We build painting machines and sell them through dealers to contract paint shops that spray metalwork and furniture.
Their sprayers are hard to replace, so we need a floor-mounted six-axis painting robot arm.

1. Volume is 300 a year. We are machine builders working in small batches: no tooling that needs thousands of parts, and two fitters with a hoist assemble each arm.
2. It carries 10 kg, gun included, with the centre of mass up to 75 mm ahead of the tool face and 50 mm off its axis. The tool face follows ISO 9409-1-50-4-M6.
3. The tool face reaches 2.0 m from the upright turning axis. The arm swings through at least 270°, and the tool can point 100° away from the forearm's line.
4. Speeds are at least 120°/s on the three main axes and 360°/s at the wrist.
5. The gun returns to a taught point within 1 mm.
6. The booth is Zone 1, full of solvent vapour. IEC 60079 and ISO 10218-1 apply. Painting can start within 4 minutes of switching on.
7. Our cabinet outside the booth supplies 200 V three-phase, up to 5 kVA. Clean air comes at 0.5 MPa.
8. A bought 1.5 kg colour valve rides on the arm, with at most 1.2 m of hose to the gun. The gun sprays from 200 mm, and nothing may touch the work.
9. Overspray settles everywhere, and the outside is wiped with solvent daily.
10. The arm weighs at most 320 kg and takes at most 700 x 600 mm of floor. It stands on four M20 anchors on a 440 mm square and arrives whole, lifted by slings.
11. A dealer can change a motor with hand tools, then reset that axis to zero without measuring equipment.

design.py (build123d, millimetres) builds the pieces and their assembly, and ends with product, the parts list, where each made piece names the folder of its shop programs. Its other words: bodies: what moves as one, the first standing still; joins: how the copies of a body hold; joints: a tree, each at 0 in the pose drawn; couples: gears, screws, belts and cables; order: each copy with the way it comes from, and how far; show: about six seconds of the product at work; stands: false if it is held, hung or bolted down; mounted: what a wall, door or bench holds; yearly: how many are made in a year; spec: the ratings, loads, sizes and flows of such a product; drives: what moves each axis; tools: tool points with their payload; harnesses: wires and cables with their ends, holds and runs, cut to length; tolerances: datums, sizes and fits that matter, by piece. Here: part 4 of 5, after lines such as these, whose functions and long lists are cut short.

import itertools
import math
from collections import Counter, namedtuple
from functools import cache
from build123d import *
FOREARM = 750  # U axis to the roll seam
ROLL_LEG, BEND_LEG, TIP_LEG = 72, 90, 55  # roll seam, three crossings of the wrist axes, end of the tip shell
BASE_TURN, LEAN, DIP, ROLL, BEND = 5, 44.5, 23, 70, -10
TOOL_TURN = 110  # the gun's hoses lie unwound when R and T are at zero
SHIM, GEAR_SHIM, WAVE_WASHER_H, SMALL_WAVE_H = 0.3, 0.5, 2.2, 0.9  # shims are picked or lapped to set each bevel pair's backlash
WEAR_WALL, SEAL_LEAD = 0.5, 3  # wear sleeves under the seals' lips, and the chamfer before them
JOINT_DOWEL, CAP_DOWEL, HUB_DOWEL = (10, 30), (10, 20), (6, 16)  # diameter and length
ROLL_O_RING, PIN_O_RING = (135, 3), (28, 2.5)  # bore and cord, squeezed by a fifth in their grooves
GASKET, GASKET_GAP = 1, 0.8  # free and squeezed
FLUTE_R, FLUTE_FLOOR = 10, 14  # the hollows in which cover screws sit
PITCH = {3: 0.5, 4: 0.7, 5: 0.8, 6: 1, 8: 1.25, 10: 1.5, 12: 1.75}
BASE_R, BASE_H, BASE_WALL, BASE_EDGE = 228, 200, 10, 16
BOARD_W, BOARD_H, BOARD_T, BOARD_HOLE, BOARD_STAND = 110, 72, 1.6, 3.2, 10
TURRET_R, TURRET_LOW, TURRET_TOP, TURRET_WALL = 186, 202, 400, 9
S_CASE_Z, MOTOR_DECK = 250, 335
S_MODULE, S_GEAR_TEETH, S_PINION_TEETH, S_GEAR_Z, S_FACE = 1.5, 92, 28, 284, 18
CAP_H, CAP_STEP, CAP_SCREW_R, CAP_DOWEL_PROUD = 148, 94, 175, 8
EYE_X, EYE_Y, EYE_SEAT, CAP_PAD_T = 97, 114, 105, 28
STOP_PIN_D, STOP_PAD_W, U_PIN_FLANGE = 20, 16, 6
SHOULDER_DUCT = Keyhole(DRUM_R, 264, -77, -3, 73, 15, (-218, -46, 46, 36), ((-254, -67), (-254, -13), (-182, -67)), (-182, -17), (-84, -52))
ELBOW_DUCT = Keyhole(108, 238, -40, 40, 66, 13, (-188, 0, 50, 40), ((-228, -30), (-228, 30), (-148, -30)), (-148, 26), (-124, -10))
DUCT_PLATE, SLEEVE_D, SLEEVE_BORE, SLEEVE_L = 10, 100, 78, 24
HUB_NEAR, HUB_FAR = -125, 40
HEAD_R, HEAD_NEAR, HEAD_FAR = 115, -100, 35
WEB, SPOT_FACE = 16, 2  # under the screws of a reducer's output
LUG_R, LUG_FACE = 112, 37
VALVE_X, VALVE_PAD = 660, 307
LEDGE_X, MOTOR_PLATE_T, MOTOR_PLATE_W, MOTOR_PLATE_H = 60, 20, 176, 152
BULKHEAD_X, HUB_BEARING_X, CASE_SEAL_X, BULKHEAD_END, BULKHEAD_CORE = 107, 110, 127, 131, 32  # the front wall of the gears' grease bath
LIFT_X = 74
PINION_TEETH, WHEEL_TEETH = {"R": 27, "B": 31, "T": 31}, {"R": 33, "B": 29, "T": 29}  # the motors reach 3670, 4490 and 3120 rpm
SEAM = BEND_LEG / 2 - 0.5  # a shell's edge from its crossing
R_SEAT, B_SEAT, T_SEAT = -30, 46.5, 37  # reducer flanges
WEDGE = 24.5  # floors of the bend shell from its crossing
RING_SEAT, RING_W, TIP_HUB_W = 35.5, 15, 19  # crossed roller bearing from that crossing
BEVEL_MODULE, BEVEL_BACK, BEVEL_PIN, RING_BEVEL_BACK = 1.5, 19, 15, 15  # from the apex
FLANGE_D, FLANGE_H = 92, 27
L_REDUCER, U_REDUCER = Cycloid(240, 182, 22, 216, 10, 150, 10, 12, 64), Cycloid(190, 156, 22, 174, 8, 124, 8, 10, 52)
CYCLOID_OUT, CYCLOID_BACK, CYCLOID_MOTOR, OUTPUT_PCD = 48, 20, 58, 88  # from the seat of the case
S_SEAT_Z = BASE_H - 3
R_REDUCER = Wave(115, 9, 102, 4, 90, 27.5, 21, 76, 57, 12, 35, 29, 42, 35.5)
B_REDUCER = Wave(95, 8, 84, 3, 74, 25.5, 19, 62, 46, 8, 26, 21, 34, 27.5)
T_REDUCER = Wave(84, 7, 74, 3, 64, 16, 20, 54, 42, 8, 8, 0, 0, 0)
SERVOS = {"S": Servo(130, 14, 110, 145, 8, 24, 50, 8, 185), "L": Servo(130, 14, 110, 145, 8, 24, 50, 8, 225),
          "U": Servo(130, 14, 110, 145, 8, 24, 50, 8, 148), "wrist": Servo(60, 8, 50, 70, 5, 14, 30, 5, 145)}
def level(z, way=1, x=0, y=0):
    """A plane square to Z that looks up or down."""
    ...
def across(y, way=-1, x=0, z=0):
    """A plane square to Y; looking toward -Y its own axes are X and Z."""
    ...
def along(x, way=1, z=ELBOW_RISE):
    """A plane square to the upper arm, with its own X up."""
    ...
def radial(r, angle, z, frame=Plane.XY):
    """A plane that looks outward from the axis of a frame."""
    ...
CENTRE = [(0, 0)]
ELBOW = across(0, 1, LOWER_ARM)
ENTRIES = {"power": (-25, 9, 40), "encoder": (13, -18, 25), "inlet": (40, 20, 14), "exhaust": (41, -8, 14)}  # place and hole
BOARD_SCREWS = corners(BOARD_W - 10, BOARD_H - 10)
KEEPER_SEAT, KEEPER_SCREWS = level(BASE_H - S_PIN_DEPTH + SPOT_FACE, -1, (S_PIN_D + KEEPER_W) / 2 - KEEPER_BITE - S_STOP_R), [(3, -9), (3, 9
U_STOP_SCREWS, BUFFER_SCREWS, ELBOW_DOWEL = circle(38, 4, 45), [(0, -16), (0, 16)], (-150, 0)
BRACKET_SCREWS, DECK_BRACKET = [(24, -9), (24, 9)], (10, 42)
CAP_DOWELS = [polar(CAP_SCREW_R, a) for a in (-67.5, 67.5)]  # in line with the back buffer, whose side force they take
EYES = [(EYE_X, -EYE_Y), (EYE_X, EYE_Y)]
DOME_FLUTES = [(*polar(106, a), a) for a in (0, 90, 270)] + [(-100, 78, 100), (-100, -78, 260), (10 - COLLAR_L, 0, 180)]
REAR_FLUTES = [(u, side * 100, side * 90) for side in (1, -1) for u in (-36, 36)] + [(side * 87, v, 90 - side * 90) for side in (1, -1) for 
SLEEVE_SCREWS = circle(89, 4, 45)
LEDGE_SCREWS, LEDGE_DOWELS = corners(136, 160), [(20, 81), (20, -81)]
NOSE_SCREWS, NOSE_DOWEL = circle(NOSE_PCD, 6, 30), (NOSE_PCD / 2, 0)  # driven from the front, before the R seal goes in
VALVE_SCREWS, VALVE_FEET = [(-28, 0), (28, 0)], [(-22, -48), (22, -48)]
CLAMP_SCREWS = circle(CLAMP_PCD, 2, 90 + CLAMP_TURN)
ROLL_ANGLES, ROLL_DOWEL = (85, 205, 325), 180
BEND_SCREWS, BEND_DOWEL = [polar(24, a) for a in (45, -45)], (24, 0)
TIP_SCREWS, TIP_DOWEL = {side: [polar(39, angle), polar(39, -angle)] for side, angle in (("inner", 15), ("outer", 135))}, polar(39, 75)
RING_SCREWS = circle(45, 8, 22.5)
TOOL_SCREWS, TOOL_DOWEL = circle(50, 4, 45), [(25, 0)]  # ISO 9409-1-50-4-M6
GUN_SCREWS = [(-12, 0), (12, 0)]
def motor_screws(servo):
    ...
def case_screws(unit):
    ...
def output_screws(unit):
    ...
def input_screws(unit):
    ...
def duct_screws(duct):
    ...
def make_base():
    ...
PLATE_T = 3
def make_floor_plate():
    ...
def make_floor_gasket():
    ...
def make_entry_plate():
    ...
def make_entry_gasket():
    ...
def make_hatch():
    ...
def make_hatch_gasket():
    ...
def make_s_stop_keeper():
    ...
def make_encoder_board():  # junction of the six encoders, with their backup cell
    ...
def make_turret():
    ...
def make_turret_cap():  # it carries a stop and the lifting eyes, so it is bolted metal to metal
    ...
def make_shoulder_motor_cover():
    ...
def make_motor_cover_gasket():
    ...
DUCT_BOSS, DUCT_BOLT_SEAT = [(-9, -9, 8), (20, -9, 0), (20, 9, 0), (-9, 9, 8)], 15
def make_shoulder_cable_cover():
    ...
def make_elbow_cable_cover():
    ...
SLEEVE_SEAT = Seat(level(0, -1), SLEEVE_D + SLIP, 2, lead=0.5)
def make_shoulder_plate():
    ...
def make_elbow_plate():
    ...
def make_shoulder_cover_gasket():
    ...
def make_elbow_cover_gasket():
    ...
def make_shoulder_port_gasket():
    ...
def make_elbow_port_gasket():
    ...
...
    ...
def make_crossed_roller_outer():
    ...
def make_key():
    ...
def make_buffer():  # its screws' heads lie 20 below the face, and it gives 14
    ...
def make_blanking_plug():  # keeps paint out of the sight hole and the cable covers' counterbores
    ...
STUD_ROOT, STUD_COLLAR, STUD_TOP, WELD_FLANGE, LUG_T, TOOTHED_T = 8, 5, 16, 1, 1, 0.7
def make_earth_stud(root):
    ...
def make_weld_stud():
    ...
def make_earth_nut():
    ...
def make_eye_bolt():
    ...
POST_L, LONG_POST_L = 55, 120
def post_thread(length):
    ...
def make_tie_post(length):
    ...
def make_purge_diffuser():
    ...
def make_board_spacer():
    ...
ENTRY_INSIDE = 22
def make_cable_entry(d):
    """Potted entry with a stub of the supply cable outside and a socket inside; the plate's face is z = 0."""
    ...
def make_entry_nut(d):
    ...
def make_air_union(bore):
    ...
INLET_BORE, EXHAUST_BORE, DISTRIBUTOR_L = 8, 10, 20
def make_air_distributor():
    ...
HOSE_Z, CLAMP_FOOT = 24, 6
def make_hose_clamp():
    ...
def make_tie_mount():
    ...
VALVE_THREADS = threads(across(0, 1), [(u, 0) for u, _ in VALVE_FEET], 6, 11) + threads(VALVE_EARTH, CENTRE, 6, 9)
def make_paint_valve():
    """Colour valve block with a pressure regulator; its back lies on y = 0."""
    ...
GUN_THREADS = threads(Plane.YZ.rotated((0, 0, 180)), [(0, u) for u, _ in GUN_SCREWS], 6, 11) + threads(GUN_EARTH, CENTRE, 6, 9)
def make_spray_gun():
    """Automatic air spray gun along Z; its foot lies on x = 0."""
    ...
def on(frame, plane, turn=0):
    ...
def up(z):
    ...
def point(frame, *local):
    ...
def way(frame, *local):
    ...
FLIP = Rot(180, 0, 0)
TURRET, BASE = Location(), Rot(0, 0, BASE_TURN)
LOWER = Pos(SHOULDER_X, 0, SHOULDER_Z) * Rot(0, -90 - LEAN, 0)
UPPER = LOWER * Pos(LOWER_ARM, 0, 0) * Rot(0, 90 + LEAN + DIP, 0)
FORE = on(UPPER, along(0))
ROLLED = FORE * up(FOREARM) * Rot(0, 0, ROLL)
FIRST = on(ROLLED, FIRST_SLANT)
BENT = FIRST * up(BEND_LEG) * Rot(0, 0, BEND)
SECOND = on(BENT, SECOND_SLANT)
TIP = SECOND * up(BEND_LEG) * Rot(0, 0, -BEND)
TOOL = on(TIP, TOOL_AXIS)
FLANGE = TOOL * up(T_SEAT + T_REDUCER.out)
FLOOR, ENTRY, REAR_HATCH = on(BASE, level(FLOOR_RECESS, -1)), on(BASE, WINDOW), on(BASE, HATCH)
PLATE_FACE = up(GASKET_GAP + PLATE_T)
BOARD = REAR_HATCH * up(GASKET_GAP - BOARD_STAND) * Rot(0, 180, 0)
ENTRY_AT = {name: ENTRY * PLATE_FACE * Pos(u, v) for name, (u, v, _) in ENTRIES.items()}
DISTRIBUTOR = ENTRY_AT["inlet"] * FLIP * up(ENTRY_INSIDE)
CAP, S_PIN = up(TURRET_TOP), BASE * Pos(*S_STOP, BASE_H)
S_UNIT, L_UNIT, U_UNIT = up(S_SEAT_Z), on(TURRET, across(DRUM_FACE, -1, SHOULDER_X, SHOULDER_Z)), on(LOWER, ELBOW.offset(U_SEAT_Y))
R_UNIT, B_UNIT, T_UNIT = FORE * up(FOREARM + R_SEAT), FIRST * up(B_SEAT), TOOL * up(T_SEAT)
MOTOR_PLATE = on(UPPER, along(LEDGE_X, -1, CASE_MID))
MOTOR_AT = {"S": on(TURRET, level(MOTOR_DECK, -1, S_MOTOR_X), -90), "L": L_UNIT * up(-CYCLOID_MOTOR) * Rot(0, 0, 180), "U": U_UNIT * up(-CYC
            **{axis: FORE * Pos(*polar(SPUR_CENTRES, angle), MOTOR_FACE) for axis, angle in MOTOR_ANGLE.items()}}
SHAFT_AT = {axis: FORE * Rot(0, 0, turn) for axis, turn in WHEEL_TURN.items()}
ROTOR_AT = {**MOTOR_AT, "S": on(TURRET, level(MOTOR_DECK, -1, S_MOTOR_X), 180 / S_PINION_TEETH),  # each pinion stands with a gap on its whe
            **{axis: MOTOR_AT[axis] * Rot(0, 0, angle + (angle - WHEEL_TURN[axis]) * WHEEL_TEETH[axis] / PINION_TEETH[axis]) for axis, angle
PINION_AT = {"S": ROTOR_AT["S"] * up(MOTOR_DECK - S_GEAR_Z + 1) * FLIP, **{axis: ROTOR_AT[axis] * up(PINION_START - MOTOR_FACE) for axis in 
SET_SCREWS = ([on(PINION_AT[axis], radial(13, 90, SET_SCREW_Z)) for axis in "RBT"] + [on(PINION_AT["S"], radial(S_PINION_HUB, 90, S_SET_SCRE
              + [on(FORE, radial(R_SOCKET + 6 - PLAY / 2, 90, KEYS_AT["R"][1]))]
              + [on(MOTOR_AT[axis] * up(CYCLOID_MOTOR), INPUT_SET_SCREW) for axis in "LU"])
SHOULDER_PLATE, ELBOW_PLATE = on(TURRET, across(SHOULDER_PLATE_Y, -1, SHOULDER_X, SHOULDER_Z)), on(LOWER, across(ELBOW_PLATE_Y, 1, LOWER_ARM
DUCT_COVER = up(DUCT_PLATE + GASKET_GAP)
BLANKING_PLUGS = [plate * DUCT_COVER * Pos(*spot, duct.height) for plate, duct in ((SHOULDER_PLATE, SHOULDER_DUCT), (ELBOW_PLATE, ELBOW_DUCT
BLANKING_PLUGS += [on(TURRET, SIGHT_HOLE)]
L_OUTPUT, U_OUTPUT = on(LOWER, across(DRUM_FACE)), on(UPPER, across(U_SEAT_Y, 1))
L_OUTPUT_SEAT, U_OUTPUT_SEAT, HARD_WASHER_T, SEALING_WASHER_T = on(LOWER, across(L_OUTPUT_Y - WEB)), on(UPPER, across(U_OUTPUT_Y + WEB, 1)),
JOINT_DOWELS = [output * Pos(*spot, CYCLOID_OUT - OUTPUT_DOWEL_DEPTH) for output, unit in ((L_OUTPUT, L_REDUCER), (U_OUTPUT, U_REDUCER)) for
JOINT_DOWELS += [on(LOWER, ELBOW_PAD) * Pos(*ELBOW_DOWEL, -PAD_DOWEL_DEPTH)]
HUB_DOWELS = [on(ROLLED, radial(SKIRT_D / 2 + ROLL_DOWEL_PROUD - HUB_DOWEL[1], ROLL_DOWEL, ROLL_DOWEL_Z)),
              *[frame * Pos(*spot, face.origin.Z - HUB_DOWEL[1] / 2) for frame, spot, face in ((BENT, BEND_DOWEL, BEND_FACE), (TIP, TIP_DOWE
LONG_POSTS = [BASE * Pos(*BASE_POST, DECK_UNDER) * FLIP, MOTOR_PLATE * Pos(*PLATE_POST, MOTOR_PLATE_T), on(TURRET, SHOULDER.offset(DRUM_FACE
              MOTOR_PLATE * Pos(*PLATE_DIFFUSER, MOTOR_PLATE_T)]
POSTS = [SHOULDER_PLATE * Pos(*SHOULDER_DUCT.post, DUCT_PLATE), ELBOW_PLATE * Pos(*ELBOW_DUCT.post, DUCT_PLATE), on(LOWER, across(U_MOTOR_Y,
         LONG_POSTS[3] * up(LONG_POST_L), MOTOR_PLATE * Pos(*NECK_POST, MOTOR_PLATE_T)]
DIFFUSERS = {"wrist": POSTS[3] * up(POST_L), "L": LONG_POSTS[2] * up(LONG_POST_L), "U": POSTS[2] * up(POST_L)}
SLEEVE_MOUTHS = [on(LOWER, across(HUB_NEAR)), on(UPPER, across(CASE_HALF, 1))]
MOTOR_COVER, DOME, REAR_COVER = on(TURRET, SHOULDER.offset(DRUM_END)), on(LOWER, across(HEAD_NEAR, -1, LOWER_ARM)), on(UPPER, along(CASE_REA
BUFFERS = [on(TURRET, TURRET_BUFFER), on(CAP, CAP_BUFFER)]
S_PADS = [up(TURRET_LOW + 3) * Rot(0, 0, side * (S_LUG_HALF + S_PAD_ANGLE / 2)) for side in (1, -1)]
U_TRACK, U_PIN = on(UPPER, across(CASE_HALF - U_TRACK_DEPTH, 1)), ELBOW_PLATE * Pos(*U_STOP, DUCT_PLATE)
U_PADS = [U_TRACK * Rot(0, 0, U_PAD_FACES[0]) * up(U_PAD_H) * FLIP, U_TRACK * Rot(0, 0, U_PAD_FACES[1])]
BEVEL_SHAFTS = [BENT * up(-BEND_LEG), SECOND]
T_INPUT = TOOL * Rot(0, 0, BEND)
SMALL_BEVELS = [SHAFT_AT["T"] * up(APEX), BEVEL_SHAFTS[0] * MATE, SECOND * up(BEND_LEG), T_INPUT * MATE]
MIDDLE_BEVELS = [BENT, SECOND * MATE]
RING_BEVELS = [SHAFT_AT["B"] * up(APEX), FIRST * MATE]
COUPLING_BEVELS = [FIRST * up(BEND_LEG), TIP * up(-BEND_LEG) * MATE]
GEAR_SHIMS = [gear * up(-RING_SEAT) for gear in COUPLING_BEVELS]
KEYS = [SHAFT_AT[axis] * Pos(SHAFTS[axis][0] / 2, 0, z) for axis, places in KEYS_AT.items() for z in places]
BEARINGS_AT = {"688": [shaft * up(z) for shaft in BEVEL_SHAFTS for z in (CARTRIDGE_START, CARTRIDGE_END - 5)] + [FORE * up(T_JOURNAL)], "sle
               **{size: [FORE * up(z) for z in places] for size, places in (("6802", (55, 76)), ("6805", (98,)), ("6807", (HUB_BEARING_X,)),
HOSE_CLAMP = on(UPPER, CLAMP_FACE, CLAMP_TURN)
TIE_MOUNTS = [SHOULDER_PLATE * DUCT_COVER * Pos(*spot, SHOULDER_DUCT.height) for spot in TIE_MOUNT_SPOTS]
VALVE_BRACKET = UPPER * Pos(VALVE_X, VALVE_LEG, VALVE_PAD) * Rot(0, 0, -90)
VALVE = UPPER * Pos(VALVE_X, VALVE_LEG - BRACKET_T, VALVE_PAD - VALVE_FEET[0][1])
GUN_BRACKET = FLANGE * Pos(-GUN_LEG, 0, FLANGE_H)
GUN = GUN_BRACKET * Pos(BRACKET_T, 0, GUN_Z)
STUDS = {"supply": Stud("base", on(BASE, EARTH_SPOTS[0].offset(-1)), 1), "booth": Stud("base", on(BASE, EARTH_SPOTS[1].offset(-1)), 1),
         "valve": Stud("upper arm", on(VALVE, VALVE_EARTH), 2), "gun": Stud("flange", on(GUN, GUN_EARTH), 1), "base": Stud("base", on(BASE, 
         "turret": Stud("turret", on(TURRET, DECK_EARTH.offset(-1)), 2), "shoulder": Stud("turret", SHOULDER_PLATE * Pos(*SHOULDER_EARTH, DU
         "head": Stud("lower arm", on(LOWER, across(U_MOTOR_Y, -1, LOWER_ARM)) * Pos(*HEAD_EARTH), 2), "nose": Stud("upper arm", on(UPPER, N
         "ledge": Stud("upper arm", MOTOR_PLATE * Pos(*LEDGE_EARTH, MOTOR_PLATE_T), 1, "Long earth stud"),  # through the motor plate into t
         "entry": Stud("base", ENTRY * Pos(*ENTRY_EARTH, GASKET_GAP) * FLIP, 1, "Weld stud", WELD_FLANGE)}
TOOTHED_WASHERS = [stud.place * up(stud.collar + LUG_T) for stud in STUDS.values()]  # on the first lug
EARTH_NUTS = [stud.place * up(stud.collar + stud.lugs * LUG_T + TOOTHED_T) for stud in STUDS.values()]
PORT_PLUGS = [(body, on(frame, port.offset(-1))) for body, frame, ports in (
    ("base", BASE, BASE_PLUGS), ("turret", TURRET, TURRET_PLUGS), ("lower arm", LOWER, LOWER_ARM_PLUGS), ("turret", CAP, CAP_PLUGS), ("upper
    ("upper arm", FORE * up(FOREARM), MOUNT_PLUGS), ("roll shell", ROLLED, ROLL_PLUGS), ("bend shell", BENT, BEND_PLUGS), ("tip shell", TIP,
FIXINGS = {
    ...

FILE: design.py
    "shoulder sleeve": (4, 16, "turret", SHOULDER_PLATE * up(DUCT_PLATE), SLEEVE_SCREWS),
    "shoulder keeper": (6, 20, "turret", SHOULDER_PLATE * up(DUCT_PLATE), [SHOULDER_DUCT.keeper]),
    "shoulder cover": (6, 25, "turret", SHOULDER_PLATE * DUCT_COVER * up(DUCT_BOLT_SEAT), duct_screws(SHOULDER_DUCT)),
    "shoulder tail": (6, 35, "turret", SHOULDER_PLATE * DUCT_COVER * up(DUCT_BOLT_SEAT), SHOULDER_DUCT.bolts),
    "L output": (12, 35, "lower arm", L_OUTPUT_SEAT * up(HARD_WASHER_T), output_screws(L_REDUCER)),
    "U case": (8, 35, "lower arm", U_UNIT * up(U_REDUCER.flange), case_screws(U_REDUCER)),
    "U motor": (8, 25, "lower arm", MOTOR_AT["U"] * FLIP * up(SERVOS["U"].flange), motor_screws(SERVOS["U"])),
    "dome": (6, 25, "lower arm", DOME * up(GASKET_GAP + FLUTE_FLOOR), DOME_FLUTES),
    "elbow sleeve": (4, 16, "lower arm", ELBOW_PLATE * up(DUCT_PLATE), SLEEVE_SCREWS),
    "elbow keeper": (6, 20, "lower arm", ELBOW_PLATE * up(DUCT_PLATE), [ELBOW_DUCT.keeper]),
    "elbow cover": (6, 25, "lower arm", ELBOW_PLATE * DUCT_COVER * up(DUCT_BOLT_SEAT), duct_screws(ELBOW_DUCT)),
    "elbow tail": (6, 35, "lower arm", ELBOW_PLATE * DUCT_COVER * up(DUCT_BOLT_SEAT), ELBOW_DUCT.bolts),
    "U stop": (6, 16, "lower arm", U_PIN * up(U_PIN_FLANGE), U_STOP_SCREWS),
    "U output": (10, 35, "upper arm", U_OUTPUT_SEAT * up(HARD_WASHER_T), output_screws(U_REDUCER)),
    "motor plate": (5, 30, "upper arm", MOTOR_PLATE * up(MOTOR_PLATE_T), LEDGE_SCREWS),
    **{f"{axis} motor": (5, 16, "upper arm", MOTOR_AT[axis] * FLIP * up(SERVOS["wrist"].flange), motor_screws(SERVOS["wrist"])) for axis in "RBT"},
    "rear cover": (6, 25, "upper arm", REAR_COVER * up(GASKET_GAP + FLUTE_FLOOR), REAR_FLUTES),
    "wrist mount": (8, 35, "upper arm", FORE * up(FOREARM + MOUNT_SCREW_SEAT), NOSE_SCREWS),
    "R case": (4, 16, "upper arm", R_UNIT * up(R_REDUCER.flange), case_screws(R_REDUCER)),
    "hose clamp": (6, 16, "upper arm", on(UPPER, CLAMP_FACE.offset(CLAMP_FOOT)), CLAMP_SCREWS),
    "valve bracket": (6, 12, "upper arm", UPPER * Pos(VALVE_X, 0, VALVE_PAD + BRACKET_T), VALVE_SCREWS),
    "valve": (6, 12, "upper arm", on(UPPER, across(VALVE_LEG, 1, VALVE_X, VALVE_PAD)), VALVE_FEET),
    "R input": (3, 25, "R shaft", FORE * up(R_INPUT - R_HEAD_L) * FLIP, input_screws(R_REDUCER)),
    "B shaft gear": (3, 6, "B shaft", RING_BEVELS[0] * up(RING_WEB - RING_BEVEL_BACK), input_screws(B_REDUCER)),
    "R output": (4, 35, "roll shell", ROLLED * up(ROLL_SCREW_SEAT), output_screws(R_REDUCER)),
    **{f"roll shell {a}": (6, 16, "roll shell", on(ROLLED, radial(ROLL_SCREW_R, a, ROLL_SCREW_Z)), CENTRE) for a in ROLL_ANGLES},
    "B case": (3, 16, "roll shell", COUPLING_BEVELS[0] * up(COUPLING_WEB - RING_SEAT), case_screws(B_REDUCER)),
    "B input gear": (3, 6, "B input", RING_BEVELS[1] * up(RING_WEB - RING_BEVEL_BACK), input_screws(B_REDUCER)),
    "B output": (4, 16, "bend shell", BENT * up(10 - WEDGE), output_screws(B_REDUCER)),
    "bend shell": (8, 70, "bend shell", BENT * up(BEND_SCREW_SEAT), BEND_SCREWS),
    "inner ring": (4, 25, "bend shell", SECOND * up(RING_FRONT + 4), RING_SCREWS),
    "outer ring": (3, 25, "tip shell", COUPLING_BEVELS[1] * up(COUPLING_WEB - RING_SEAT), case_screws(B_REDUCER)),
    **{f"tip shell {side}": (6, length, "tip shell", TIP * up(TIP_SCREW_SEATS[side]), TIP_SCREWS[side]) for side, length in (("inner", 20), ("outer", 70))},
    "T case": (3, 16, "tip shell", T_UNIT * up(T_REDUCER.flange), case_screws(T_REDUCER)),
    "T output": (4, 16, "flange", FLANGE * up(10), output_screws(T_REDUCER)),
    "gun bracket": (6, 12, "flange", FLANGE * up(FLANGE_H + BRACKET_T), TOOL_SCREWS),
    "gun": (6, 12, "flange", on(GUN_BRACKET, along(0, -1, GUN_Z)), GUN_SCREWS)}


def copies(piece, places):
    return [place * piece for place in places]


def cap_screws(m, length):
    return copies(make_screw(m, length), [frame * Pos(*spot[:2]) for *size, _, frame, spots in FIXINGS.values() if size == [m, length] for spot in spots])


if __name__ == "__main__":
    assembly = Compound(children=[
        BASE * make_base(),  # Base-1
        FLOOR * make_floor_gasket(),  # Floor gasket-1
        FLOOR * up(GASKET_GAP) * make_floor_plate(),  # Floor plate-1
        ENTRY * make_entry_gasket(),  # Entry gasket-1
        ENTRY * up(GASKET_GAP) * make_entry_plate(),  # Entry plate-1
        ENTRY_AT["power"] * make_cable_entry(ENTRIES["power"][2]),  # Power entry-1
        ENTRY_AT["power"] * FLIP * up(PLATE_T) * make_entry_nut(ENTRIES["power"][2]),  # Power entry nut-1
        ENTRY_AT["encoder"] * make_cable_entry(ENTRIES["encoder"][2]),  # Encoder entry-1
        ENTRY_AT["encoder"] * FLIP * up(PLATE_T) * make_entry_nut(ENTRIES["encoder"][2]),  # Encoder entry nut-1
        ENTRY_AT["inlet"] * make_air_union(INLET_BORE),  # Air union-1
        ENTRY_AT["exhaust"] * make_air_union(EXHAUST_BORE),  # Exhaust union-1
        DISTRIBUTOR * make_air_distributor(),  # Air distributor-1
        *copies(make_entry_nut(ENTRIES["inlet"][2]), [ENTRY_AT[port] * FLIP * up(PLATE_T) for port in ("inlet", "exhaust")]),  # Air union nut
        REAR_HATCH * make_hatch_gasket(),  # Hatch gasket-1
        REAR_HATCH * up(GASKET_GAP) * make_hatch(),  # Hatch-1
        *copies(make_board_spacer(), [REAR_HATCH * Pos(*spot, GASKET_GAP - BOARD_STAND) for spot in BOARD_SCREWS]),  # Board spacer
        *copies(make_ring(3, 7.5, SEALING_WASHER_T), [REAR_HATCH * PLATE_FACE * Pos(*spot) for spot in BOARD_SCREWS]),  # Sealing washer

        *copies(make_earth_stud(STUD_ROOT), [stud.place for stud in STUDS.values() if stud.piece == "Earth stud"]),  # Earth stud
        STUDS["ledge"].place * make_earth_stud(STUD_ROOT + MOTOR_PLATE_T),  # Long earth stud-1
        STUDS["entry"].place * make_weld_stud(),  # Weld stud-1
        *copies(make_ring(6.4, 11, TOOTHED_T), TOOTHED_WASHERS),  # Toothed washer
        *copies(make_earth_nut(), EARTH_NUTS),  # Earth nut
        BOARD * make_encoder_board(),  # Encoder board-1
        *copies(make_tie_post(LONG_POST_L), LONG_POSTS),  # Long tie post
        *copies(make_purge_diffuser(), DIFFUSERS.values()),  # Purge diffuser
        BASE * up(S_SEAT_Z - 9) * make_cable_tube(),  # Cable tube-1
        S_PIN * make_s_stop_pin(),  # S stop pin-1
        S_PIN * up(sum(S_PIN_GROOVE[1:]) / 2) * make_o_ring(*PIN_O_RING),  # Stop pin O ring-1
        on(BASE, KEEPER_SEAT) * make_s_stop_keeper(),  # S stop keeper-1
        *copies(make_s_stop_pad(), S_PADS),  # S stop pad
        U_PIN * make_u_stop_pin(),  # U stop pin-1
        *copies(make_u_stop_pad(), U_PADS),  # U stop pad
        BASE * up(BASE_H) * make_wear_sleeve("S"),  # S wear sleeve-1
        *copies(make_buffer(), BUFFERS),  # Shoulder stop buffer
        BASE * S_UNIT * make_s_reducer_carrier(),  # S reducer carrier-1
        S_UNIT * make_s_reducer_case(),  # S reducer case-1
        S_UNIT * make_s_reducer_input(),  # S reducer input-1
        up(S_GEAR_Z) * make_s_centre_gear(),  # S centre gear-1
        TURRET * make_turret(),  # Turret-1
        up(TURRET_LOW + 2) * FLIP * make_seal("S seal"),  # S seal-1
        up(MOTOR_DECK - 1) * make_seal("Tube seal"),  # Tube seal-1
        MOTOR_AT["S"] * make_motor_case("S"),  # S motor-1
        ROTOR_AT["S"] * make_motor_shaft("S"),  # S motor shaft-1
        PINION_AT["S"] * make_s_pinion(),  # S pinion-1
        Pos(*DECK_BRACKET, MOTOR_DECK) * make_tie_bracket(),  # Tie bracket-1
        *copies(make_dowel(*CAP_DOWEL), [CAP * Pos(*spot, CAP_DOWEL_PROUD - CAP_DOWEL[1]) for spot in CAP_DOWELS]),  # Cap dowel
        CAP * make_turret_cap(),  # Turret cap-1
        *copies(make_eye_bolt(), [CAP * Pos(*spot, EYE_SEAT) for spot in EYES]),  # Eye bolt
        L_UNIT * make_cycloid_case(L_REDUCER),  # L reducer case-1
        L_OUTPUT * make_cycloid_output(L_REDUCER),  # L reducer output-1
        MOTOR_AT["L"] * up(CYCLOID_MOTOR) * make_cycloid_input(),  # L reducer input-1
        MOTOR_AT["L"] * make_motor_case("L"),  # L motor-1
        MOTOR_AT["L"] * make_motor_shaft("L"),  # L motor shaft-1
        MOTOR_COVER * make_motor_cover_gasket(),  # Motor cover gasket-1
        MOTOR_COVER * up(GASKET_GAP) * make_shoulder_motor_cover(),  # Shoulder motor cover-1
        SHOULDER_PLATE * up(-GASKET_GAP) * make_shoulder_port_gasket(),  # Shoulder port gasket-1
        SHOULDER_PLATE * make_shoulder_plate(),  # Shoulder plate-1
        SHOULDER_PLATE * up(DUCT_PLATE) * make_shoulder_cover_gasket(),  # Shoulder cover gasket-1
        SHOULDER_PLATE * DUCT_COVER * make_shoulder_cable_cover(),  # Shoulder cable cover-1
        *copies(make_blanking_plug(), BLANKING_PLUGS),  # Blanking plug
        *copies(make_cable_sleeve(), [plate * up(SLEEVE_SEAT.depth) * FLIP for plate in (SHOULDER_PLATE, ELBOW_PLATE)]),  # Cable sleeve
        *copies(make_tie_post(POST_L), POSTS),  # Tie post
        *copies(make_inner_ring("sleeve"), BEARINGS_AT["sleeve"]),  # Sleeve bearing inner
        *copies(make_outer_ring("sleeve"), BEARINGS_AT["sleeve"]),  # Sleeve bearing outer
        *copies(make_seal("Sleeve seal"), [mouth * up(-1) for mouth in SLEEVE_MOUTHS]),  # Sleeve seal
        LOWER * make_lower_arm(),  # Lower arm-1
        *copies(make_ring(13, 20, HARD_WASHER_T), [L_OUTPUT_SEAT * Pos(*spot) for spot in output_screws(L_REDUCER)]),  # Hard washer
        *copies(make_ring(10.5, 20, HARD_WASHER_T), [U_OUTPUT_SEAT * Pos(*spot) for spot in output_screws(U_REDUCER)]),  # Elbow hard washer
        *copies(make_dowel(*JOINT_DOWEL), JOINT_DOWELS),  # Joint dowel
        on(LOWER, across(HUB_FAR - 1, 1)) * make_seal("L seal"),  # L seal-1
        U_UNIT * make_cycloid_case(U_REDUCER),  # U reducer case-1
        U_OUTPUT * make_cycloid_output(U_REDUCER),  # U reducer output-1
        MOTOR_AT["U"] * up(CYCLOID_MOTOR) * make_cycloid_input(),  # U reducer input-1
        MOTOR_AT["U"] * make_motor_case("U"),  # U motor-1
        MOTOR_AT["U"] * make_motor_shaft("U"),  # U motor shaft-1
        on(LOWER, ELBOW.offset(HEAD_FAR)) * make_seal("U seal"),  # U seal-1
        DOME * make_dome_gasket(),  # Dome gasket-1
        DOME * up(GASKET_GAP) * make_elbow_dome(),  # Elbow dome-1
        ELBOW_PLATE * up(-GASKET_GAP) * make_elbow_port_gasket(),  # Elbow port gasket-1
        ELBOW_PLATE * make_elbow_plate(),  # Elbow plate-1
        ELBOW_PLATE * up(DUCT_PLATE) * make_elbow_cover_gasket(),  # Elbow cover gasket-1
        ELBOW_PLATE * DUCT_COVER * make_elbow_cable_cover(),  # Elbow cable cover-1
        UPPER * make_upper_arm(),  # Upper arm-1
        on(UPPER, across(LUG_FACE)) * make_wear_sleeve("U"),  # U wear sleeve-1
        MOTOR_PLATE * make_wrist_motor_plate(),  # Wrist motor plate-1
        *copies(make_dowel(5, 20), [MOTOR_PLATE * Pos(*spot, -9) for spot in LEDGE_DOWELS]),  # Dowel
        *copies(make_motor_case("wrist"), [MOTOR_AT[axis] for axis in "RBT"]),  # Wrist motor
        *copies(make_motor_shaft("wrist"), [ROTOR_AT[axis] for axis in "RBT"]),  # Wrist motor shaft
        PINION_AT["R"] * make_r_pinion(),  # R pinion-1
        PINION_AT["B"] * make_b_pinion(),  # B pinion-1
        PINION_AT["T"] * make_t_pinion(),  # T pinion-1
        *copies(make_set_screw(5, 6), SET_SCREWS),  # Set screw
        REAR_COVER * make_rear_gasket(),  # Rear gasket-1
        REAR_COVER * up(GASKET_GAP) * make_wrist_motor_cover(),  # Wrist motor cover-1
        SHAFT_AT["R"] * make_r_wheel(),  # R wheel-1
        SHAFT_AT["B"] * make_b_wheel(),  # B wheel-1
        SHAFT_AT["T"] * make_t_wheel(),  # T wheel-1
        *copies(make_key(), KEYS),  # Key
        SHAFT_AT["R"] * make_r_shaft_tube(),  # R shaft tube-1
        SHAFT_AT["R"] * make_r_shaft_head(),  # R shaft head-1
        SHAFT_AT["B"] * make_b_shaft_tube(),  # B shaft tube-1
        SHAFT_AT["B"] * make_b_shaft_head(),  # B shaft head-1
        SHAFT_AT["T"] * make_t_shaft_rod(),  # T shaft rod-1
        FORE * up(STEADY_X) * make_steady_bush(),  # Steady bush-1
        FORE * up(CASE_SEAL_X) * make_seal("Gear case seal"),  # Gear case seal-1
        *copies(make_wave_washer(39.2, 46.6, 0.6, WAVE_WASHER_H), [FORE * up(z - WAVE_WASHER_H) for z in (WAVE_SEAT_X, FOREARM + ROLL_SHOULDERS[0])]),  # Wave washer
        *copies(make_wave_washer(12.8, 15.6, 0.2, SMALL_WAVE_H), [shaft * up(CARTRIDGE_END - 5 - SMALL_WAVE_H) for shaft in BEVEL_SHAFTS]),  # Small wave washer
        FORE * up(B_JOURNALS[1] - CIRCLIP_T) * make_circlip(),  # Circlip-1
        FORE * up(B_JOURNALS[0] - SHIM) * make_ring(37, 47, SHIM),  # B gear shim-1
        *copies(make_ring(8.1, 10.5, SHIM), [FORE * up(T_JOURNAL + 5), *[shaft * up(BEVEL_BACK) for shaft in BEVEL_SHAFTS]]),  # T gear shim
        *copies(make_inner_ring("6802"), BEARINGS_AT["6802"]),  # Bearing 6802 inner
        *copies(make_outer_ring("6802"), BEARINGS_AT["6802"]),  # Bearing 6802 outer
        *copies(make_inner_ring("6805"), BEARINGS_AT["6805"]),  # Bearing 6805 inner
        *copies(make_outer_ring("6805"), BEARINGS_AT["6805"]),  # Bearing 6805 outer
        *copies(make_inner_ring("6807"), BEARINGS_AT["6807"]),  # Bearing 6807 inner
        *copies(make_outer_ring("6807"), BEARINGS_AT["6807"]),  # Bearing 6807 outer
        *copies(make_inner_ring("6005"), BEARINGS_AT["6005"]),  # Bearing 6005 inner
        *copies(make_outer_ring("6005"), BEARINGS_AT["6005"]),  # Bearing 6005 outer
        *copies(make_inner_ring("688"), BEARINGS_AT["688"]),  # Bearing 688 inner
        *copies(make_outer_ring("688"), BEARINGS_AT["688"]),  # Bearing 688 outer
        FORE * up(FOREARM) * make_wrist_mount(),  # Wrist mount-1
        FORE * up(FOREARM - 1) * make_seal("R seal"),  # R seal-1
        R_UNIT * make_wave_housing(R_REDUCER),  # R reducer housing-1
        ROLLED * up(R_SEAT) * make_wave_output(R_REDUCER),  # R reducer output-1
        R_UNIT * make_wave_input(R_REDUCER),  # R reducer input-1
        ROLLED * make_roll_hub(),  # Roll hub-1
        ROLLED * up(sum(ROLL_GROOVE[1:]) / 2) * make_o_ring(*ROLL_O_RING),  # Roll hub O ring-1
        ROLLED * make_roll_shell(),  # Roll shell-1
        *copies(make_seal("B seal"), [FIRST * up(SEAM), TIP * FLIP * up(SEAM)]),  # B seal
        B_UNIT * make_wave_housing(B_REDUCER),  # B reducer housing-1
        B_UNIT * Rot(0, 0, BEND) * make_wave_output(B_REDUCER),  # B reducer output-1
        B_UNIT * make_wave_input(B_REDUCER),  # B reducer input-1
        *copies(make_ring_bevel_gear(), RING_BEVELS),  # Ring bevel gear
        *copies(make_coupling_bevel_gear(), COUPLING_BEVELS),  # Coupling bevel gear
        *copies(make_coupling_gear_shim(), GEAR_SHIMS),  # Coupling gear shim
        *copies(make_small_bevel_gear(), SMALL_BEVELS),  # Small bevel gear
        *copies(make_middle_bevel_gear(), MIDDLE_BEVELS),  # Middle bevel gear
        *copies(make_ring(1.5, PIN_D, 14), [on(gear, across(7, -1, 0, -BEVEL_PIN)) for gear in SMALL_BEVELS + MIDDLE_BEVELS]),  # Spring pin
        *copies(make_bevel_shaft(), BEVEL_SHAFTS),  # Bevel shaft
        BENT * up(-WEDGE) * make_bend_hub(),  # Bend hub-1
        BENT * make_bend_shell(),  # Bend shell-1
        *copies(make_wear_sleeve("B"), [BENT * FLIP * up(SEAM), SECOND * up(SEAM)]),  # B wear sleeve
        *copies(make_dowel(*HUB_DOWEL), HUB_DOWELS),  # Hub dowel
        SECOND * up(RING_SEAT) * make_crossed_roller_inner(),  # Crossed roller bearing inner-1
        TIP * up(RING_SEAT - BEND_LEG) * make_crossed_roller_outer(),  # Crossed roller bearing outer-1
        SECOND * make_bearing_cartridge(),  # Bearing cartridge-1
        TIP * up(TIP_HUB_Z) * make_tip_hub(),  # Tip hub-1
        TIP * make_tip_shell(),  # Tip shell-1
        T_UNIT * up(-GEAR_SHIM) * make_t_reducer_shim(),  # T reducer shim-1
        T_UNIT * make_wave_housing(T_REDUCER),  # T reducer housing-1
        T_UNIT * make_wave_output(T_REDUCER),  # T reducer output-1
        T_INPUT * up(T_SEAT) * make_wave_input(T_REDUCER),  # T reducer input-1
        TOOL * up(TIP_LEG) * make_seal("T seal"),  # T seal-1
        FLANGE * make_tool_flange(),  # Tool flange-1
        FLANGE * FLIP * up(1) * make_wear_sleeve("T"),  # T wear sleeve-1
        GUN_BRACKET * make_gun_bracket(),  # Gun bracket-1
        GUN * make_spray_gun(),  # Spray gun-1
        VALVE_BRACKET * make_valve_bracket(),  # Valve bracket-1
        VALVE * make_paint_valve(),  # Paint valve-1
        HOSE_CLAMP * make_hose_clamp(),  # Hose clamp-1
        *copies(make_tie_mount(), TIE_MOUNTS),  # Tie mount
        *copies(make_set_screw(10, 10), [place for _, place in PORT_PLUGS]),  # Port plug
        UPPER * Pos(LIFT_X, 0, CASE_RIDGE - SPOT_FACE) * make_set_screw(12, 12),  # Lifting point plug-1
        *cap_screws(3, 6),  # Screw M3x6 with thread lock
        *cap_screws(3, 8),  # Screw M3x8
        *cap_screws(3, 16),  # Screw M3x16 with thread lock
        *cap_screws(3, 25),  # Screw M3x25 with thread lock
        *cap_screws(4, 10),  # Screw M4x10
        *cap_screws(4, 16),  # Screw M4x16
        *cap_screws(4, 25),  # Screw M4x25
        *cap_screws(4, 35),  # Screw M4x35
        *cap_screws(5, 12),  # Screw M5x12 with thread lock
        *cap_screws(5, 16),  # Screw M5x16
        *cap_screws(5, 30),  # Screw M5x30
        *cap_screws(6, 12),  # Screw M6x12 with thread lock
        *cap_screws(6, 16),  # Screw M6x16 with thread lock
        *cap_screws(6, 20),  # Screw M6x20 with thread lock
        *cap_screws(6, 25),  # Screw M6x25 with thread lock
        *cap_screws(6, 35),  # Screw M6x35
        *cap_screws(6, 70),  # Screw M6x70 with thread lock
        *cap_screws(8, 25),  # Screw M8x25
        *cap_screws(8, 35),  # Screw M8x35 with thread lock
        *cap_screws(8, 70),  # Screw M8x70 with thread lock
        *cap_screws(10, 35),  # Screw M10x35
        *cap_screws(10, 40),  # Screw M10x40
        *cap_screws(12, 35),  # Screw M12x35
        *cap_screws(12, 40),  # Screw M12x40
    ])


# ======== The product
def named(text):
    """Copy names from a list such as "Base, Key-2, Eye bolt-1-2"; a name without a number is the first copy."""
    return [f"{piece}-{k}" for piece, *numbers in (entry.split("-") for entry in text.split(", ")) for k in numbers or [1]]


def screw_name(m, length):
    """Screws that spin with a gear, hold a stop, a cover or the wrist, or clamp only sheet are locked, which also seals their threads."""
    return f"Screw M{m}x{length}" + " with thread lock" * ((m, length) in {(3, 6), (3, 16), (3, 25), (5, 12), (6, 12), (6, 16), (6, 20), (6, 25), (6, 70), (8, 35), (8, 70)})


SCREWS, counted = {}, Counter()
for fixing, (m, length, _, _, spots) in FIXINGS.items():
    SCREWS[fixing] = [f"{screw_name(m, length)}-{counted[m, length] + k + 1}" for k in range(len(spots))]
    counted[m, length] += len(spots)


def made(names, material, finish):
    return {name: {"folder": name.lower().replace(" ", "_"), "material": material, "finish": finish} for name in names.split(", ")}


def bought(name, material, finish, grams, female=(), male=()):
    """female: tapped holes; male: (diameter, pitch, from z, to z) on the piece's axis."""
    cut = [{"male": False, "d": h.d, "pitch": PITCH.get(h.d, 1.5), "from": list(h.at), "to": list(h.at - h.out * h.depth)} for h in female]
    cut += [{"male": True, "d": d, "pitch": pitch, "from": [0, 0, a], "to": [0, 0, b]} for d, pitch, a, b in male]
    return {"bought": name, "material": material, "finish": finish, "grams": grams, **({"threads": cut} if cut else {})}


def unit(name, finish, parts):
    return {piece: bought(name, "alloy steel", "bright steel" if k else finish, *rest) for k, (piece, *rest) in enumerate(parts)}


PAINT, MOTOR = "#c3c6c4 paint", "AC servomotor 200 V {}, absolute encoder, 24 V brake {} N m"
PIECES = {
    **made("Base", "cast iron", PAINT),
    **made("Turret, Turret cap, Shoulder motor cover, Shoulder cable cover, Lower arm, Elbow dome, Elbow cable cover, Upper arm, Wrist motor cover, Roll shell, Bend shell, Tip shell",
           "aluminium A356", PAINT),  # the foundry treats them to T6 before they are machined
    **made("Shoulder plate, Elbow plate, Wrist mount", "aluminium 6061-T6", PAINT),
    **made("Cable tube, Cable sleeve", "aluminium 6061-T6", "grey anodised aluminium"),
    **made("Wrist motor plate", "aluminium 6061-T6", "aluminium"),
    **made("Roll hub, Bend hub, Tip hub, Bearing cartridge", "aluminium 7075-T6", "aluminium"),
    **made("Floor plate, Hatch", "mild steel S235", PAINT),
    **made("Entry plate", "mild steel S235", "dark grey paint"),
    **made("Tie bracket, Valve bracket, Gun bracket, Coupling gear shim, T reducer shim, S stop keeper", "stainless steel 304", "stainless steel"),
    **made("Floor gasket, Entry gasket, Hatch gasket, Motor cover gasket, Shoulder port gasket, Shoulder cover gasket, Dome gasket, Elbow port gasket, "
           "Elbow cover gasket, Rear gasket", "rubber FKM", "grey rubber"),
    **made(", ".join(SPURS), "case-hardening steel 16MnCr5", "bright steel"),
    **made(", ".join(BEVELS), "case-hardening steel 16MnCr5", "bright steel"),
    **made("R shaft tube, B shaft tube", "structural steel S355", "bright steel"),
    **made("T shaft rod, R shaft head, B shaft head, Bevel shaft", "steel C45", "bright steel"),
    **made("S stop pin, U stop pin", "alloy steel 42CrMo4", "blackened steel"),
    **made("S stop pad, U stop pad", "TPU", "black rubber"),
    **made("Steady bush", "acetal (POM)", "white plastic"),
    **made("Tool flange", "brass C360", "brass"),
    **made("Encoder board", "FR4", "green plastic"),
    **unit(MOTOR.format("1.5 kW, 7.2 N m", 10), "black paint", [("S motor", 6800), ("S motor shaft", 2700)]),
    **unit(MOTOR.format("2.5 kW, 12 N m", 20), "black paint", [("L motor", 10000), ("L motor shaft", 3700)]),
    **unit(MOTOR.format("1 kW, 4.8 N m", 8), "black paint", [("U motor", 5200), ("U motor shaft", 1800)]),
    **unit(MOTOR.format("400 W, 1.27 N m", 1.3), "black paint", [("Wrist motor", 1300), ("Wrist motor shaft", 450)]),
    **unit("hollow cycloidal reducer with main bearings, 36.75 to 1, 980 N m", "grey steel",
           [("S reducer case", 7500), ("S reducer carrier", 10000, S_CARRIER_THREADS), ("S reducer input", 1800, S_INPUT_THREADS)]),
    **unit("cycloidal reducer with main bearings, 145 to 1, 1300 N m", "grey steel",
           [("L reducer case", 7600), ("L reducer output", 9000, cycloid_threads(L_REDUCER)), ("L reducer input", 350, INPUT_THREADS)]),
    **unit("cycloidal reducer with main bearings, 121 to 1, 412 N m", "grey steel",
           [("U reducer case", 4400), ("U reducer output", 5000, cycloid_threads(U_REDUCER)), ("U reducer input", 350, INPUT_THREADS)]),
    **unit("strain wave reducer, hollow unit 25 with pilot, 50 to 1, 39 N m", "grey steel",
           [("R reducer housing", 1428), ("R reducer output", 420, wave_threads(R_REDUCER)), ("R reducer input", 200, wave_input_threads(R_REDUCER))]),
    **unit("strain wave reducer, hollow unit 20 with pilot, 80 to 1, 34 N m", "grey steel",
           [("B reducer housing", 900), ("B reducer output", 280, wave_threads(B_REDUCER)), ("B reducer input", 120, wave_input_threads(B_REDUCER))]),
    **unit("strain wave reducer, unit 17 with input shaft, 50 to 1, 16 N m", "grey steel",
           [("T reducer housing", 560), ("T reducer output", 240, wave_threads(T_REDUCER)), ("T reducer input", 18)]),
    **unit("crossed roller bearing 35 x 95 x 15 with through holes, static 22.3 kN", "ground steel", [("Crossed roller bearing outer", 371), ("Crossed roller bearing inner", 249)]),
    **unit("thin section bearing 100 x 116 x 8, four-point, 9.4 kN", "ground steel", [("Sleeve bearing outer", 80), ("Sleeve bearing inner", 50)]),
    **unit("ball bearing 6807-2RS, 35 x 47 x 7, 4.7 kN", "ground steel", [("Bearing 6807 outer", 19), ("Bearing 6807 inner", 11)]),
    **{f"Bearing {size} {ring}": {"bought": f"BEARING {size}"} for size in ("688", "6802", "6805", "6005") for ring in ("inner", "outer")},
    **{f"{axis} wear sleeve": bought(f"shaft wear sleeve {d - 2 * WEAR_WALL:g} x {d} x {length}, hard stainless, plunge-ground to Ra 0.4", "stainless steel", "ground steel", round(d * length / 81))
       for axis, (d, length) in WEAR_SLEEVES.items()},
    **{name: bought("rotary shaft seal {} x {} x {}, type A, FKM".format(*size), "rubber", "black rubber", round((size[1] ** 2 - size[0] ** 2) * size[2] / 800)) for name, size in SEALS.items()},
    **{screw_name(m, length): {"bought": f"ISO4762 M{m}x{length}"} for m, length in counted},
    "Set screw": {"bought": "ISO4026 M5x6"},  # set with thread lock
    "Port plug": {"bought": "ISO4026 M10x10"},  # set with thread sealant
    "Dowel": {"bought": "ISO2338 5x20"},
    "Hub dowel": {"bought": "ISO2338 {}x{}".format(*HUB_DOWEL)},
    "Joint dowel": bought("hardened dowel pin ISO 8734 {} x {}".format(*JOINT_DOWEL), "steel", "ground steel", 18),
    "Cap dowel": bought("hardened dowel pin ISO 8734 {} x {}".format(*CAP_DOWEL), "steel", "ground steel", 12),
    **{name: {"bought": "ORING {}x{}".format(*size), "material": "rubber FKM"} for name, size in (("Roll hub O ring", ROLL_O_RING), ("Stop pin O ring", PIN_O_RING))},
    "Lifting point plug": {"bought": "ISO4026 M12x12"},
    "Wave washer": {**bought("wave spring washer for bearings, 46.6 x 39.2 x 0.6, 90 N", "spring steel", "bright steel", 2.3), "flexible": True},
    "Small wave washer": {**bought("wave spring washer for bearings, 15.6 x 12.8 x 0.2, 20 N", "spring steel", "bright steel", 0.1), "flexible": True},
    "Circlip": {**bought("shaft circlip DIN 471 25 x 1.2", "spring steel", "blackened steel", 1.9), "flexible": True},
    "B gear shim": bought("shim ring DIN 988 37 x 47 x 0.3", "steel", "bright steel", 1.6),
    "T gear shim": bought("precision shim ring 8 x 10.5 x 0.3", "steel", "bright steel", 0.1),
    "Elbow hard washer": bought("hardened washer ISO 7089 10, 300 HV", "steel", "blackened steel", 3.6),
    "Hard washer": bought("hardened washer ISO 7092 12, 300 HV", "steel", "blackened steel", 2.8),
    "Sealing washer": bought("self-centring bonded seal M3, steel with FKM lip", "steel", "zinc steel", 0.3),
    "Earth stud": bought("earthing stud M6 with collar", "brass", "brass", 8, male=[(6, 1, 0, -STUD_ROOT), (6, 1, STUD_COLLAR, STUD_TOP)]),
    "Long earth stud": bought("earthing stud M6 with collar, long root", "brass", "brass", 13, male=[(6, 1, 0, -STUD_ROOT - MOTOR_PLATE_T), (6, 1, STUD_COLLAR, STUD_TOP)]),
    "Weld stud": bought("weld stud M6 x 16, ISO 13918 PT, steel 4.8, copper plated", "mild steel S235", "copper plated steel", 3, male=[(6, 1, 2, STUD_TOP)]),
    "Toothed washer": bought("toothed lock washer DIN 6798 A 6.4", "spring steel", "zinc steel", 0.3),
    "Earth nut": {"bought": "ISO4032 M6"},
    "Blanking plug": bought("ribbed FKM plug for an 11 mm counterbore", "rubber", PAINT, 1.4),
    "Spring pin": bought("spring pin ISO 8752 2.5 x 14", "spring steel", "blackened steel", 0.4),
    "Key": bought("parallel key DIN 6885 A 2 x 2 x 14", "steel", "bright steel", 0.4),
    "Shoulder stop buffer": bought("polyurethane stop buffer 70 x 24 x 32, 95 Shore A, on a steel back", "steel", "black rubber", 118),
    "Eye bolt": bought("eye bolt DIN 580 M12", "steel", PAINT, 180, male=[(12, 1.75, 0, -20.5)]),
    "Tie post": bought("spacer bolt M6, 10 x 55, stud coated with sealant", "steel", "zinc steel", 35, post_thread(POST_L), male=[(6, 1, 0, -8)]),
    "Long tie post": bought("spacer bolt M6, 10 x 120", "steel", "zinc steel", 74, post_thread(LONG_POST_L), male=[(6, 1, 0, -8)]),
    "Purge diffuser": bought("sintered air diffuser with push-in port for 6 mm tube, stud M6", "brass", "brass", 22, male=[(6, 1, 0, -8)]),
    "Board spacer": bought("hexagon standoff M3 x 10, tapped through", "brass", "brass", 2, threads(level(BOARD_STAND), CENTRE, 3, BOARD_STAND)),
    "Power entry": bought("pressure-tight cable entry M40 with 37-pole socket, 500 V 16 A", "brass", "nickel", 420, male=[(40, 1.5, 0, -ENTRY_INSIDE)]),
    "Encoder entry": bought("pressure-tight cable entry M25 with a potted screened lead", "brass", "nickel", 140, male=[(25, 1.5, 0, -ENTRY_INSIDE)]),

    "Air union": bought("push-in bulkhead union M14, 12 to 8 mm tube", "brass", "nickel", 45, male=[(14, 1.5, 0, -ENTRY_INSIDE)]),
    "Exhaust union": bought("push-in bulkhead union M14 for 12 mm tube, full bore", "brass", "nickel", 36, male=[(14, 1.5, 0, -ENTRY_INSIDE)]),
    "Air distributor": bought("push-in distributor, 8 mm stem to three 6 mm tubes", "PP", "black plastic", 9),
    **{name: bought(f"gland lock nut M{d} x 1.5", "brass", "nickel", d // 2 - 3, threads(level(5), CENTRE, d, 5))
       for name, d in (("Power entry nut", 40), ("Encoder entry nut", 25), ("Air union nut", 14))},
    "Tie mount": bought("screw-in cable tie mount, stud M5", "aluminium", "aluminium", 3, male=[(5, 0.8, 0, -7)]),
    "Hose clamp": bought("twin hose clamp 2 x 22", "PP", "grey plastic", 45),
    "Paint valve": bought("air-piloted colour valve block with paint regulator", "stainless steel", "stainless steel", 1500, VALVE_THREADS),
    "Spray gun": bought("automatic air spray gun, 1.2 mm nozzle", "aluminium", "chrome", 580, GUN_THREADS)}

HARD_WASHERS, ELBOW_WASHERS = ("-".join([name, *map(str, range(1, unit.count + 1))]) for name, unit in (("Hard washer", L_REDUCER), ("Elbow hard washer", U_REDUCER)))
BODIES = {name: named(text) for name, text in {
    "base": "Base",
    "turret": "Turret, S reducer case, S seal, Tube seal, S motor, Tie bracket, Cap dowel-1-2, Turret cap, Eye bolt-1-2, Shoulder stop buffer-1-2, S stop pad-1-2, Long tie post-3, Purge diffuser-2, L reducer case, L motor, Motor cover gasket, "
              "Shoulder motor cover, Shoulder port gasket, Shoulder plate, Shoulder cover gasket, Shoulder cable cover, Cable sleeve-1, Tie post-1, Sleeve bearing inner-1, Tie mount-1-2, Blanking plug-1-2-3-4-5-6-7-8-17",
    "lower arm": "Lower arm, L reducer output, L seal, Sleeve bearing outer-1, Sleeve seal-1, U reducer case, U motor, U seal, Dome gasket, Elbow dome, Elbow port gasket, Elbow plate, "
                 "Elbow cover gasket, Elbow cable cover, Cable sleeve-2, Tie post-2-3, Sleeve bearing inner-2, U stop pin, Joint dowel-1-2-5, Purge diffuser-3, Blanking plug-9-10-11-12-13-14-15-16, " + HARD_WASHERS,
    "upper arm": "Upper arm, U reducer output, Sleeve bearing outer-2, Sleeve seal-2, Wrist motor plate, Dowel-1-2, Wrist motor-1-2-3, Bearing 6802 outer-1, Bearing 6807 outer, Wave washer-1, Gear case seal, Rear gasket, "
                 "Wrist motor cover, Wrist mount, R seal, R reducer housing, Valve bracket, Paint valve, Hose clamp, Long tie post-2, Purge diffuser, U wear sleeve, Joint dowel-3-4, Lifting point plug, U stop pad-1-2, "
                 "Long tie post-4, Tie post-4-5, Hub dowel-4, " + ELBOW_WASHERS,
    "roll shell": "Roll shell, Roll hub, Roll hub O ring, R reducer output, Bearing 6005 outer-1-2, B gear shim, Wave washer-2, Hub dowel-1, B seal-1, B reducer housing, Coupling bevel gear-1, Coupling gear shim-1",
    "bend shell": "Bend shell, Bend hub, B reducer output, Bearing 688 outer-1-2-3-4, Crossed roller bearing inner, Bearing cartridge, B wear sleeve-1-2, Hub dowel-2, Small wave washer-1-2",
    "tip shell": "Tip shell, Tip hub, Crossed roller bearing outer, Coupling bevel gear-2, Coupling gear shim-2, Hub dowel-3, B seal-2, T reducer shim, T reducer housing, T seal",
    "flange": "Tool flange, T wear sleeve, T reducer output, Gun bracket, Spray gun",
    "S input": "S reducer input, S centre gear",
    "S rotor": "S motor shaft, S pinion, Set screw-4",
    "L rotor": "L motor shaft, L reducer input, Set screw-6",
    "U rotor": "U motor shaft, U reducer input, Set screw-7",
    **{f"{axis} rotor": f"Wrist motor shaft-{k}, {axis} pinion, Set screw-{k}" for k, axis in enumerate("RBT", 1)},
    "R shaft": "R shaft tube, R shaft head, R wheel, Key-1-2, Set screw-5, Bearing 6807 inner, Bearing 6805 outer, R reducer input",
    "B shaft": "B shaft tube, B shaft head, Steady bush, B wheel, Key-3, Bearing 6805 inner, Bearing 6005 inner-1-2, Circlip, Bearing 6802 outer-2, Bearing 688 outer-5, Ring bevel gear-1",
    "T shaft": "T shaft rod, T wheel, Key-4, Bearing 6802 inner-1-2, Bearing 688 inner-5, T gear shim, Small bevel gear-1, Spring pin-1",
    "B input": "B reducer input, Ring bevel gear-2",
    "first bevel shaft": "Bevel shaft-1, Small bevel gear-2, Middle bevel gear-1, Spring pin-2-5, Bearing 688 inner-1-2, T gear shim-2",
    "second bevel shaft": "Bevel shaft-2, Small bevel gear-3, Middle bevel gear-2, Spring pin-3-6, Bearing 688 inner-3-4, T gear shim-3",
    "T input": "T reducer input, Small bevel gear-4, Spring pin-4"}.items()}
for fixing, names in SCREWS.items():
    BODIES[FIXINGS[fixing][2]] += names
for k, (body, _) in enumerate(PORT_PLUGS, 1):
    BODIES[body].append(f"Port plug-{k}")
STUD_PARTS = {name: [f"{stud.piece}-{k if stud.piece == 'Earth stud' else 1}", f"Toothed washer-{k}", f"Earth nut-{k}"] for k, (name, stud) in enumerate(STUDS.items(), 1)}
for name, parts in STUD_PARTS.items():
    BODIES[STUDS[name].body] += parts

# The reducers' outputs are bolted dry. Their cases, the motors, turret cap, motor plate, cable sleeves, cable tube, U stop pin and wrist mount are set with liquid gasket
# Seals, keys, dowels and spring pins grip by their makers' oversize, and are drawn at their nominal size
# The counterbores in the outside of the wrist's shells are filled flush with polysulphide sealant once their screws are tight
PRESSED = {"Base": "S wear sleeve", "Turret": "S seal, Tube seal, Cap dowel-1-2, Blanking plug-17", "Lower arm": "L seal, U seal, Sleeve seal-1, Sleeve bearing outer-1, Joint dowel-5",
           "L reducer output": "Joint dowel-1-2", "U reducer output": "Joint dowel-3-4", "Upper arm": "Sleeve seal-2, Sleeve bearing outer-2, Dowel-1-2, U wear sleeve, Gear case seal",
           "Wrist mount": "R seal, Hub dowel-4", "Roll hub": "Hub dowel-1", "Roll shell": "B seal-1", "Bend shell": "B wear sleeve-1-2", "Tip shell": "B seal-2, T seal", "Tool flange": "T wear sleeve",
           "Bend hub": "Bearing 688 outer-1, Hub dowel-2", "Tip hub": "Hub dowel-3", "Bearing cartridge": "Bearing 688 outer-3",
           "Bevel shaft-1": "Spring pin-2-5", "Bevel shaft-2": "Spring pin-3-6", "T shaft rod": "Spring pin-1, Key-4",
           "T reducer input": "Spring pin-4", "B shaft head": "Bearing 6005 inner-1-2, B shaft tube", "B shaft tube": "Steady bush, Key-3", "R shaft tube": "Key-1-2",
           "R wheel": "Bearing 6807 inner", "B wheel": "Bearing 6805 inner", "T wheel": "Bearing 6802 inner-1-2", "Air union": "Air distributor",
           "Shoulder cable cover": "Blanking plug-1-2-3-4-5-6-7-8", "Elbow cable cover": "Blanking plug-9-10-11-12-13-14-15-16"}
GLUED = {"Turret": "S stop pad-1-2", "Upper arm": "U stop pad-1-2", "B shaft head": "Bearing 688 outer-5", "T shaft rod": "Bearing 688 inner-5",
         "Bevel shaft-1": "Bearing 688 inner-1-2", "Bevel shaft-2": "Bearing 688 inner-3-4"}  # the pads at their heels, the bearings with retaining compound


def hinge(name, parent, frame, limits=None, moves=None, axis=(0, 0, 1)):
    return {"name": name, "type": "hinge", "on": parent, "moves": moves or name, "at": point(frame), "axis": way(frame, *axis), **({"range": limits} if limits else {})}


JOINTS = [
    hinge("S", "base", S_UNIT, [BASE_TURN - 150, BASE_TURN + 150], "turret"),
    hinge("L", "turret", LOWER, [LEAN - 50, LEAN + 100], "lower arm", (0, 1, 0)),  # from 50 degrees back, just over the cap's flat top, to 100 forward
    hinge("U", "lower arm", UPPER, [LEAN + DIP - 70, LEAN + DIP + 80], "upper arm", (0, -1, 0)),  # 20 to 170 degrees between the arms
    hinge("R", "upper arm", R_UNIT, [-260 - ROLL, 260 - ROLL], "roll shell"),
    hinge("B", "roll shell", B_UNIT, [-260 - BEND, 260 - BEND], "bend shell"),
    hinge("B return", "bend shell", SECOND * up(RING_SEAT), [BEND - 260, BEND + 260], "tip shell"),
    hinge("T", "tip shell", T_UNIT, [-260 - TOOL_TURN, 260 - TOOL_TURN], "flange"),
    hinge("S input", "turret", up(S_GEAR_Z)), hinge("S rotor", "turret", MOTOR_AT["S"] * FLIP), hinge("L rotor", "turret", MOTOR_AT["L"] * FLIP), hinge("U rotor", "lower arm", MOTOR_AT["U"] * FLIP),
    *[hinge(f"{axis} rotor", "upper arm", MOTOR_AT[axis]) for axis in "RBT"],
    # The B and T shafts run in one another and the bevel shafts in the bend shell; each is hinged on the shell that its turns are counted from
    hinge("R shaft", "upper arm", R_UNIT), hinge("B shaft", "roll shell", FORE * up(B_JOURNALS[0])), hinge("T shaft", "roll shell", FORE * up(T_JOURNAL)), hinge("B input", "roll shell", B_UNIT),
    hinge("first bevel shaft", "roll shell", B_UNIT), hinge("second bevel shaft", "tip shell", SECOND * up(RING_SEAT)), hinge("T input", "tip shell", T_UNIT)]


def geared(follows, drive, ratio, pair, **more):
    return {"follows": follows, "drive": drive, "ratio": ratio, "between": named(pair), **more}


SPUR_RATIO = {axis: -WHEEL_TEETH[axis] / PINION_TEETH[axis] for axis in "RBT"}
COUPLES = [
    geared("S input", "S", 36.75, "S reducer input, S reducer carrier", unit=True), geared("S rotor", "S input", -S_GEAR_TEETH / S_PINION_TEETH, "S pinion, S centre gear"),
    geared("L rotor", "L", 145, "L reducer input, L reducer output", unit=True), geared("U rotor", "U", 121, "U reducer input, U reducer output", unit=True),
    geared("R shaft", "R", -50, "R reducer input, R reducer output", unit=True), geared("R rotor", "R shaft", SPUR_RATIO["R"], "R pinion, R wheel"),
    geared("B return", "B", -1, "Coupling bevel gear-2-1"),
    geared("B input", "B", -80, "B reducer input, B reducer output", unit=True), geared("B shaft", "B input", 1, "Ring bevel gear-1-2"), geared("B rotor", "B shaft", SPUR_RATIO["B"], "B pinion, B wheel"),
    geared("T input", "T", -50, "T reducer input, T reducer output", unit=True), geared("second bevel shaft", "T input", 1, "Small bevel gear-3-4"),
    geared("first bevel shaft", "second bevel shaft", 1, "Middle bevel gear-1-2"), geared("T shaft", "first bevel shaft", 1, "Small bevel gear-1-2"),
    geared("T rotor", "T shaft", SPUR_RATIO["T"], "T pinion, T wheel")]


def put(names, frame=None, travel=0, side=(0, 0, 1)):
    """A step of the order: the copies come in along the frame's Z, from behind if the travel is negative."""
    step = {"put": [names] if names.startswith("@") else named(names)}
    return {**step, "from": way(frame, *(math.copysign(1, travel) * v for v in side)), "travel": abs(travel)} if travel else step
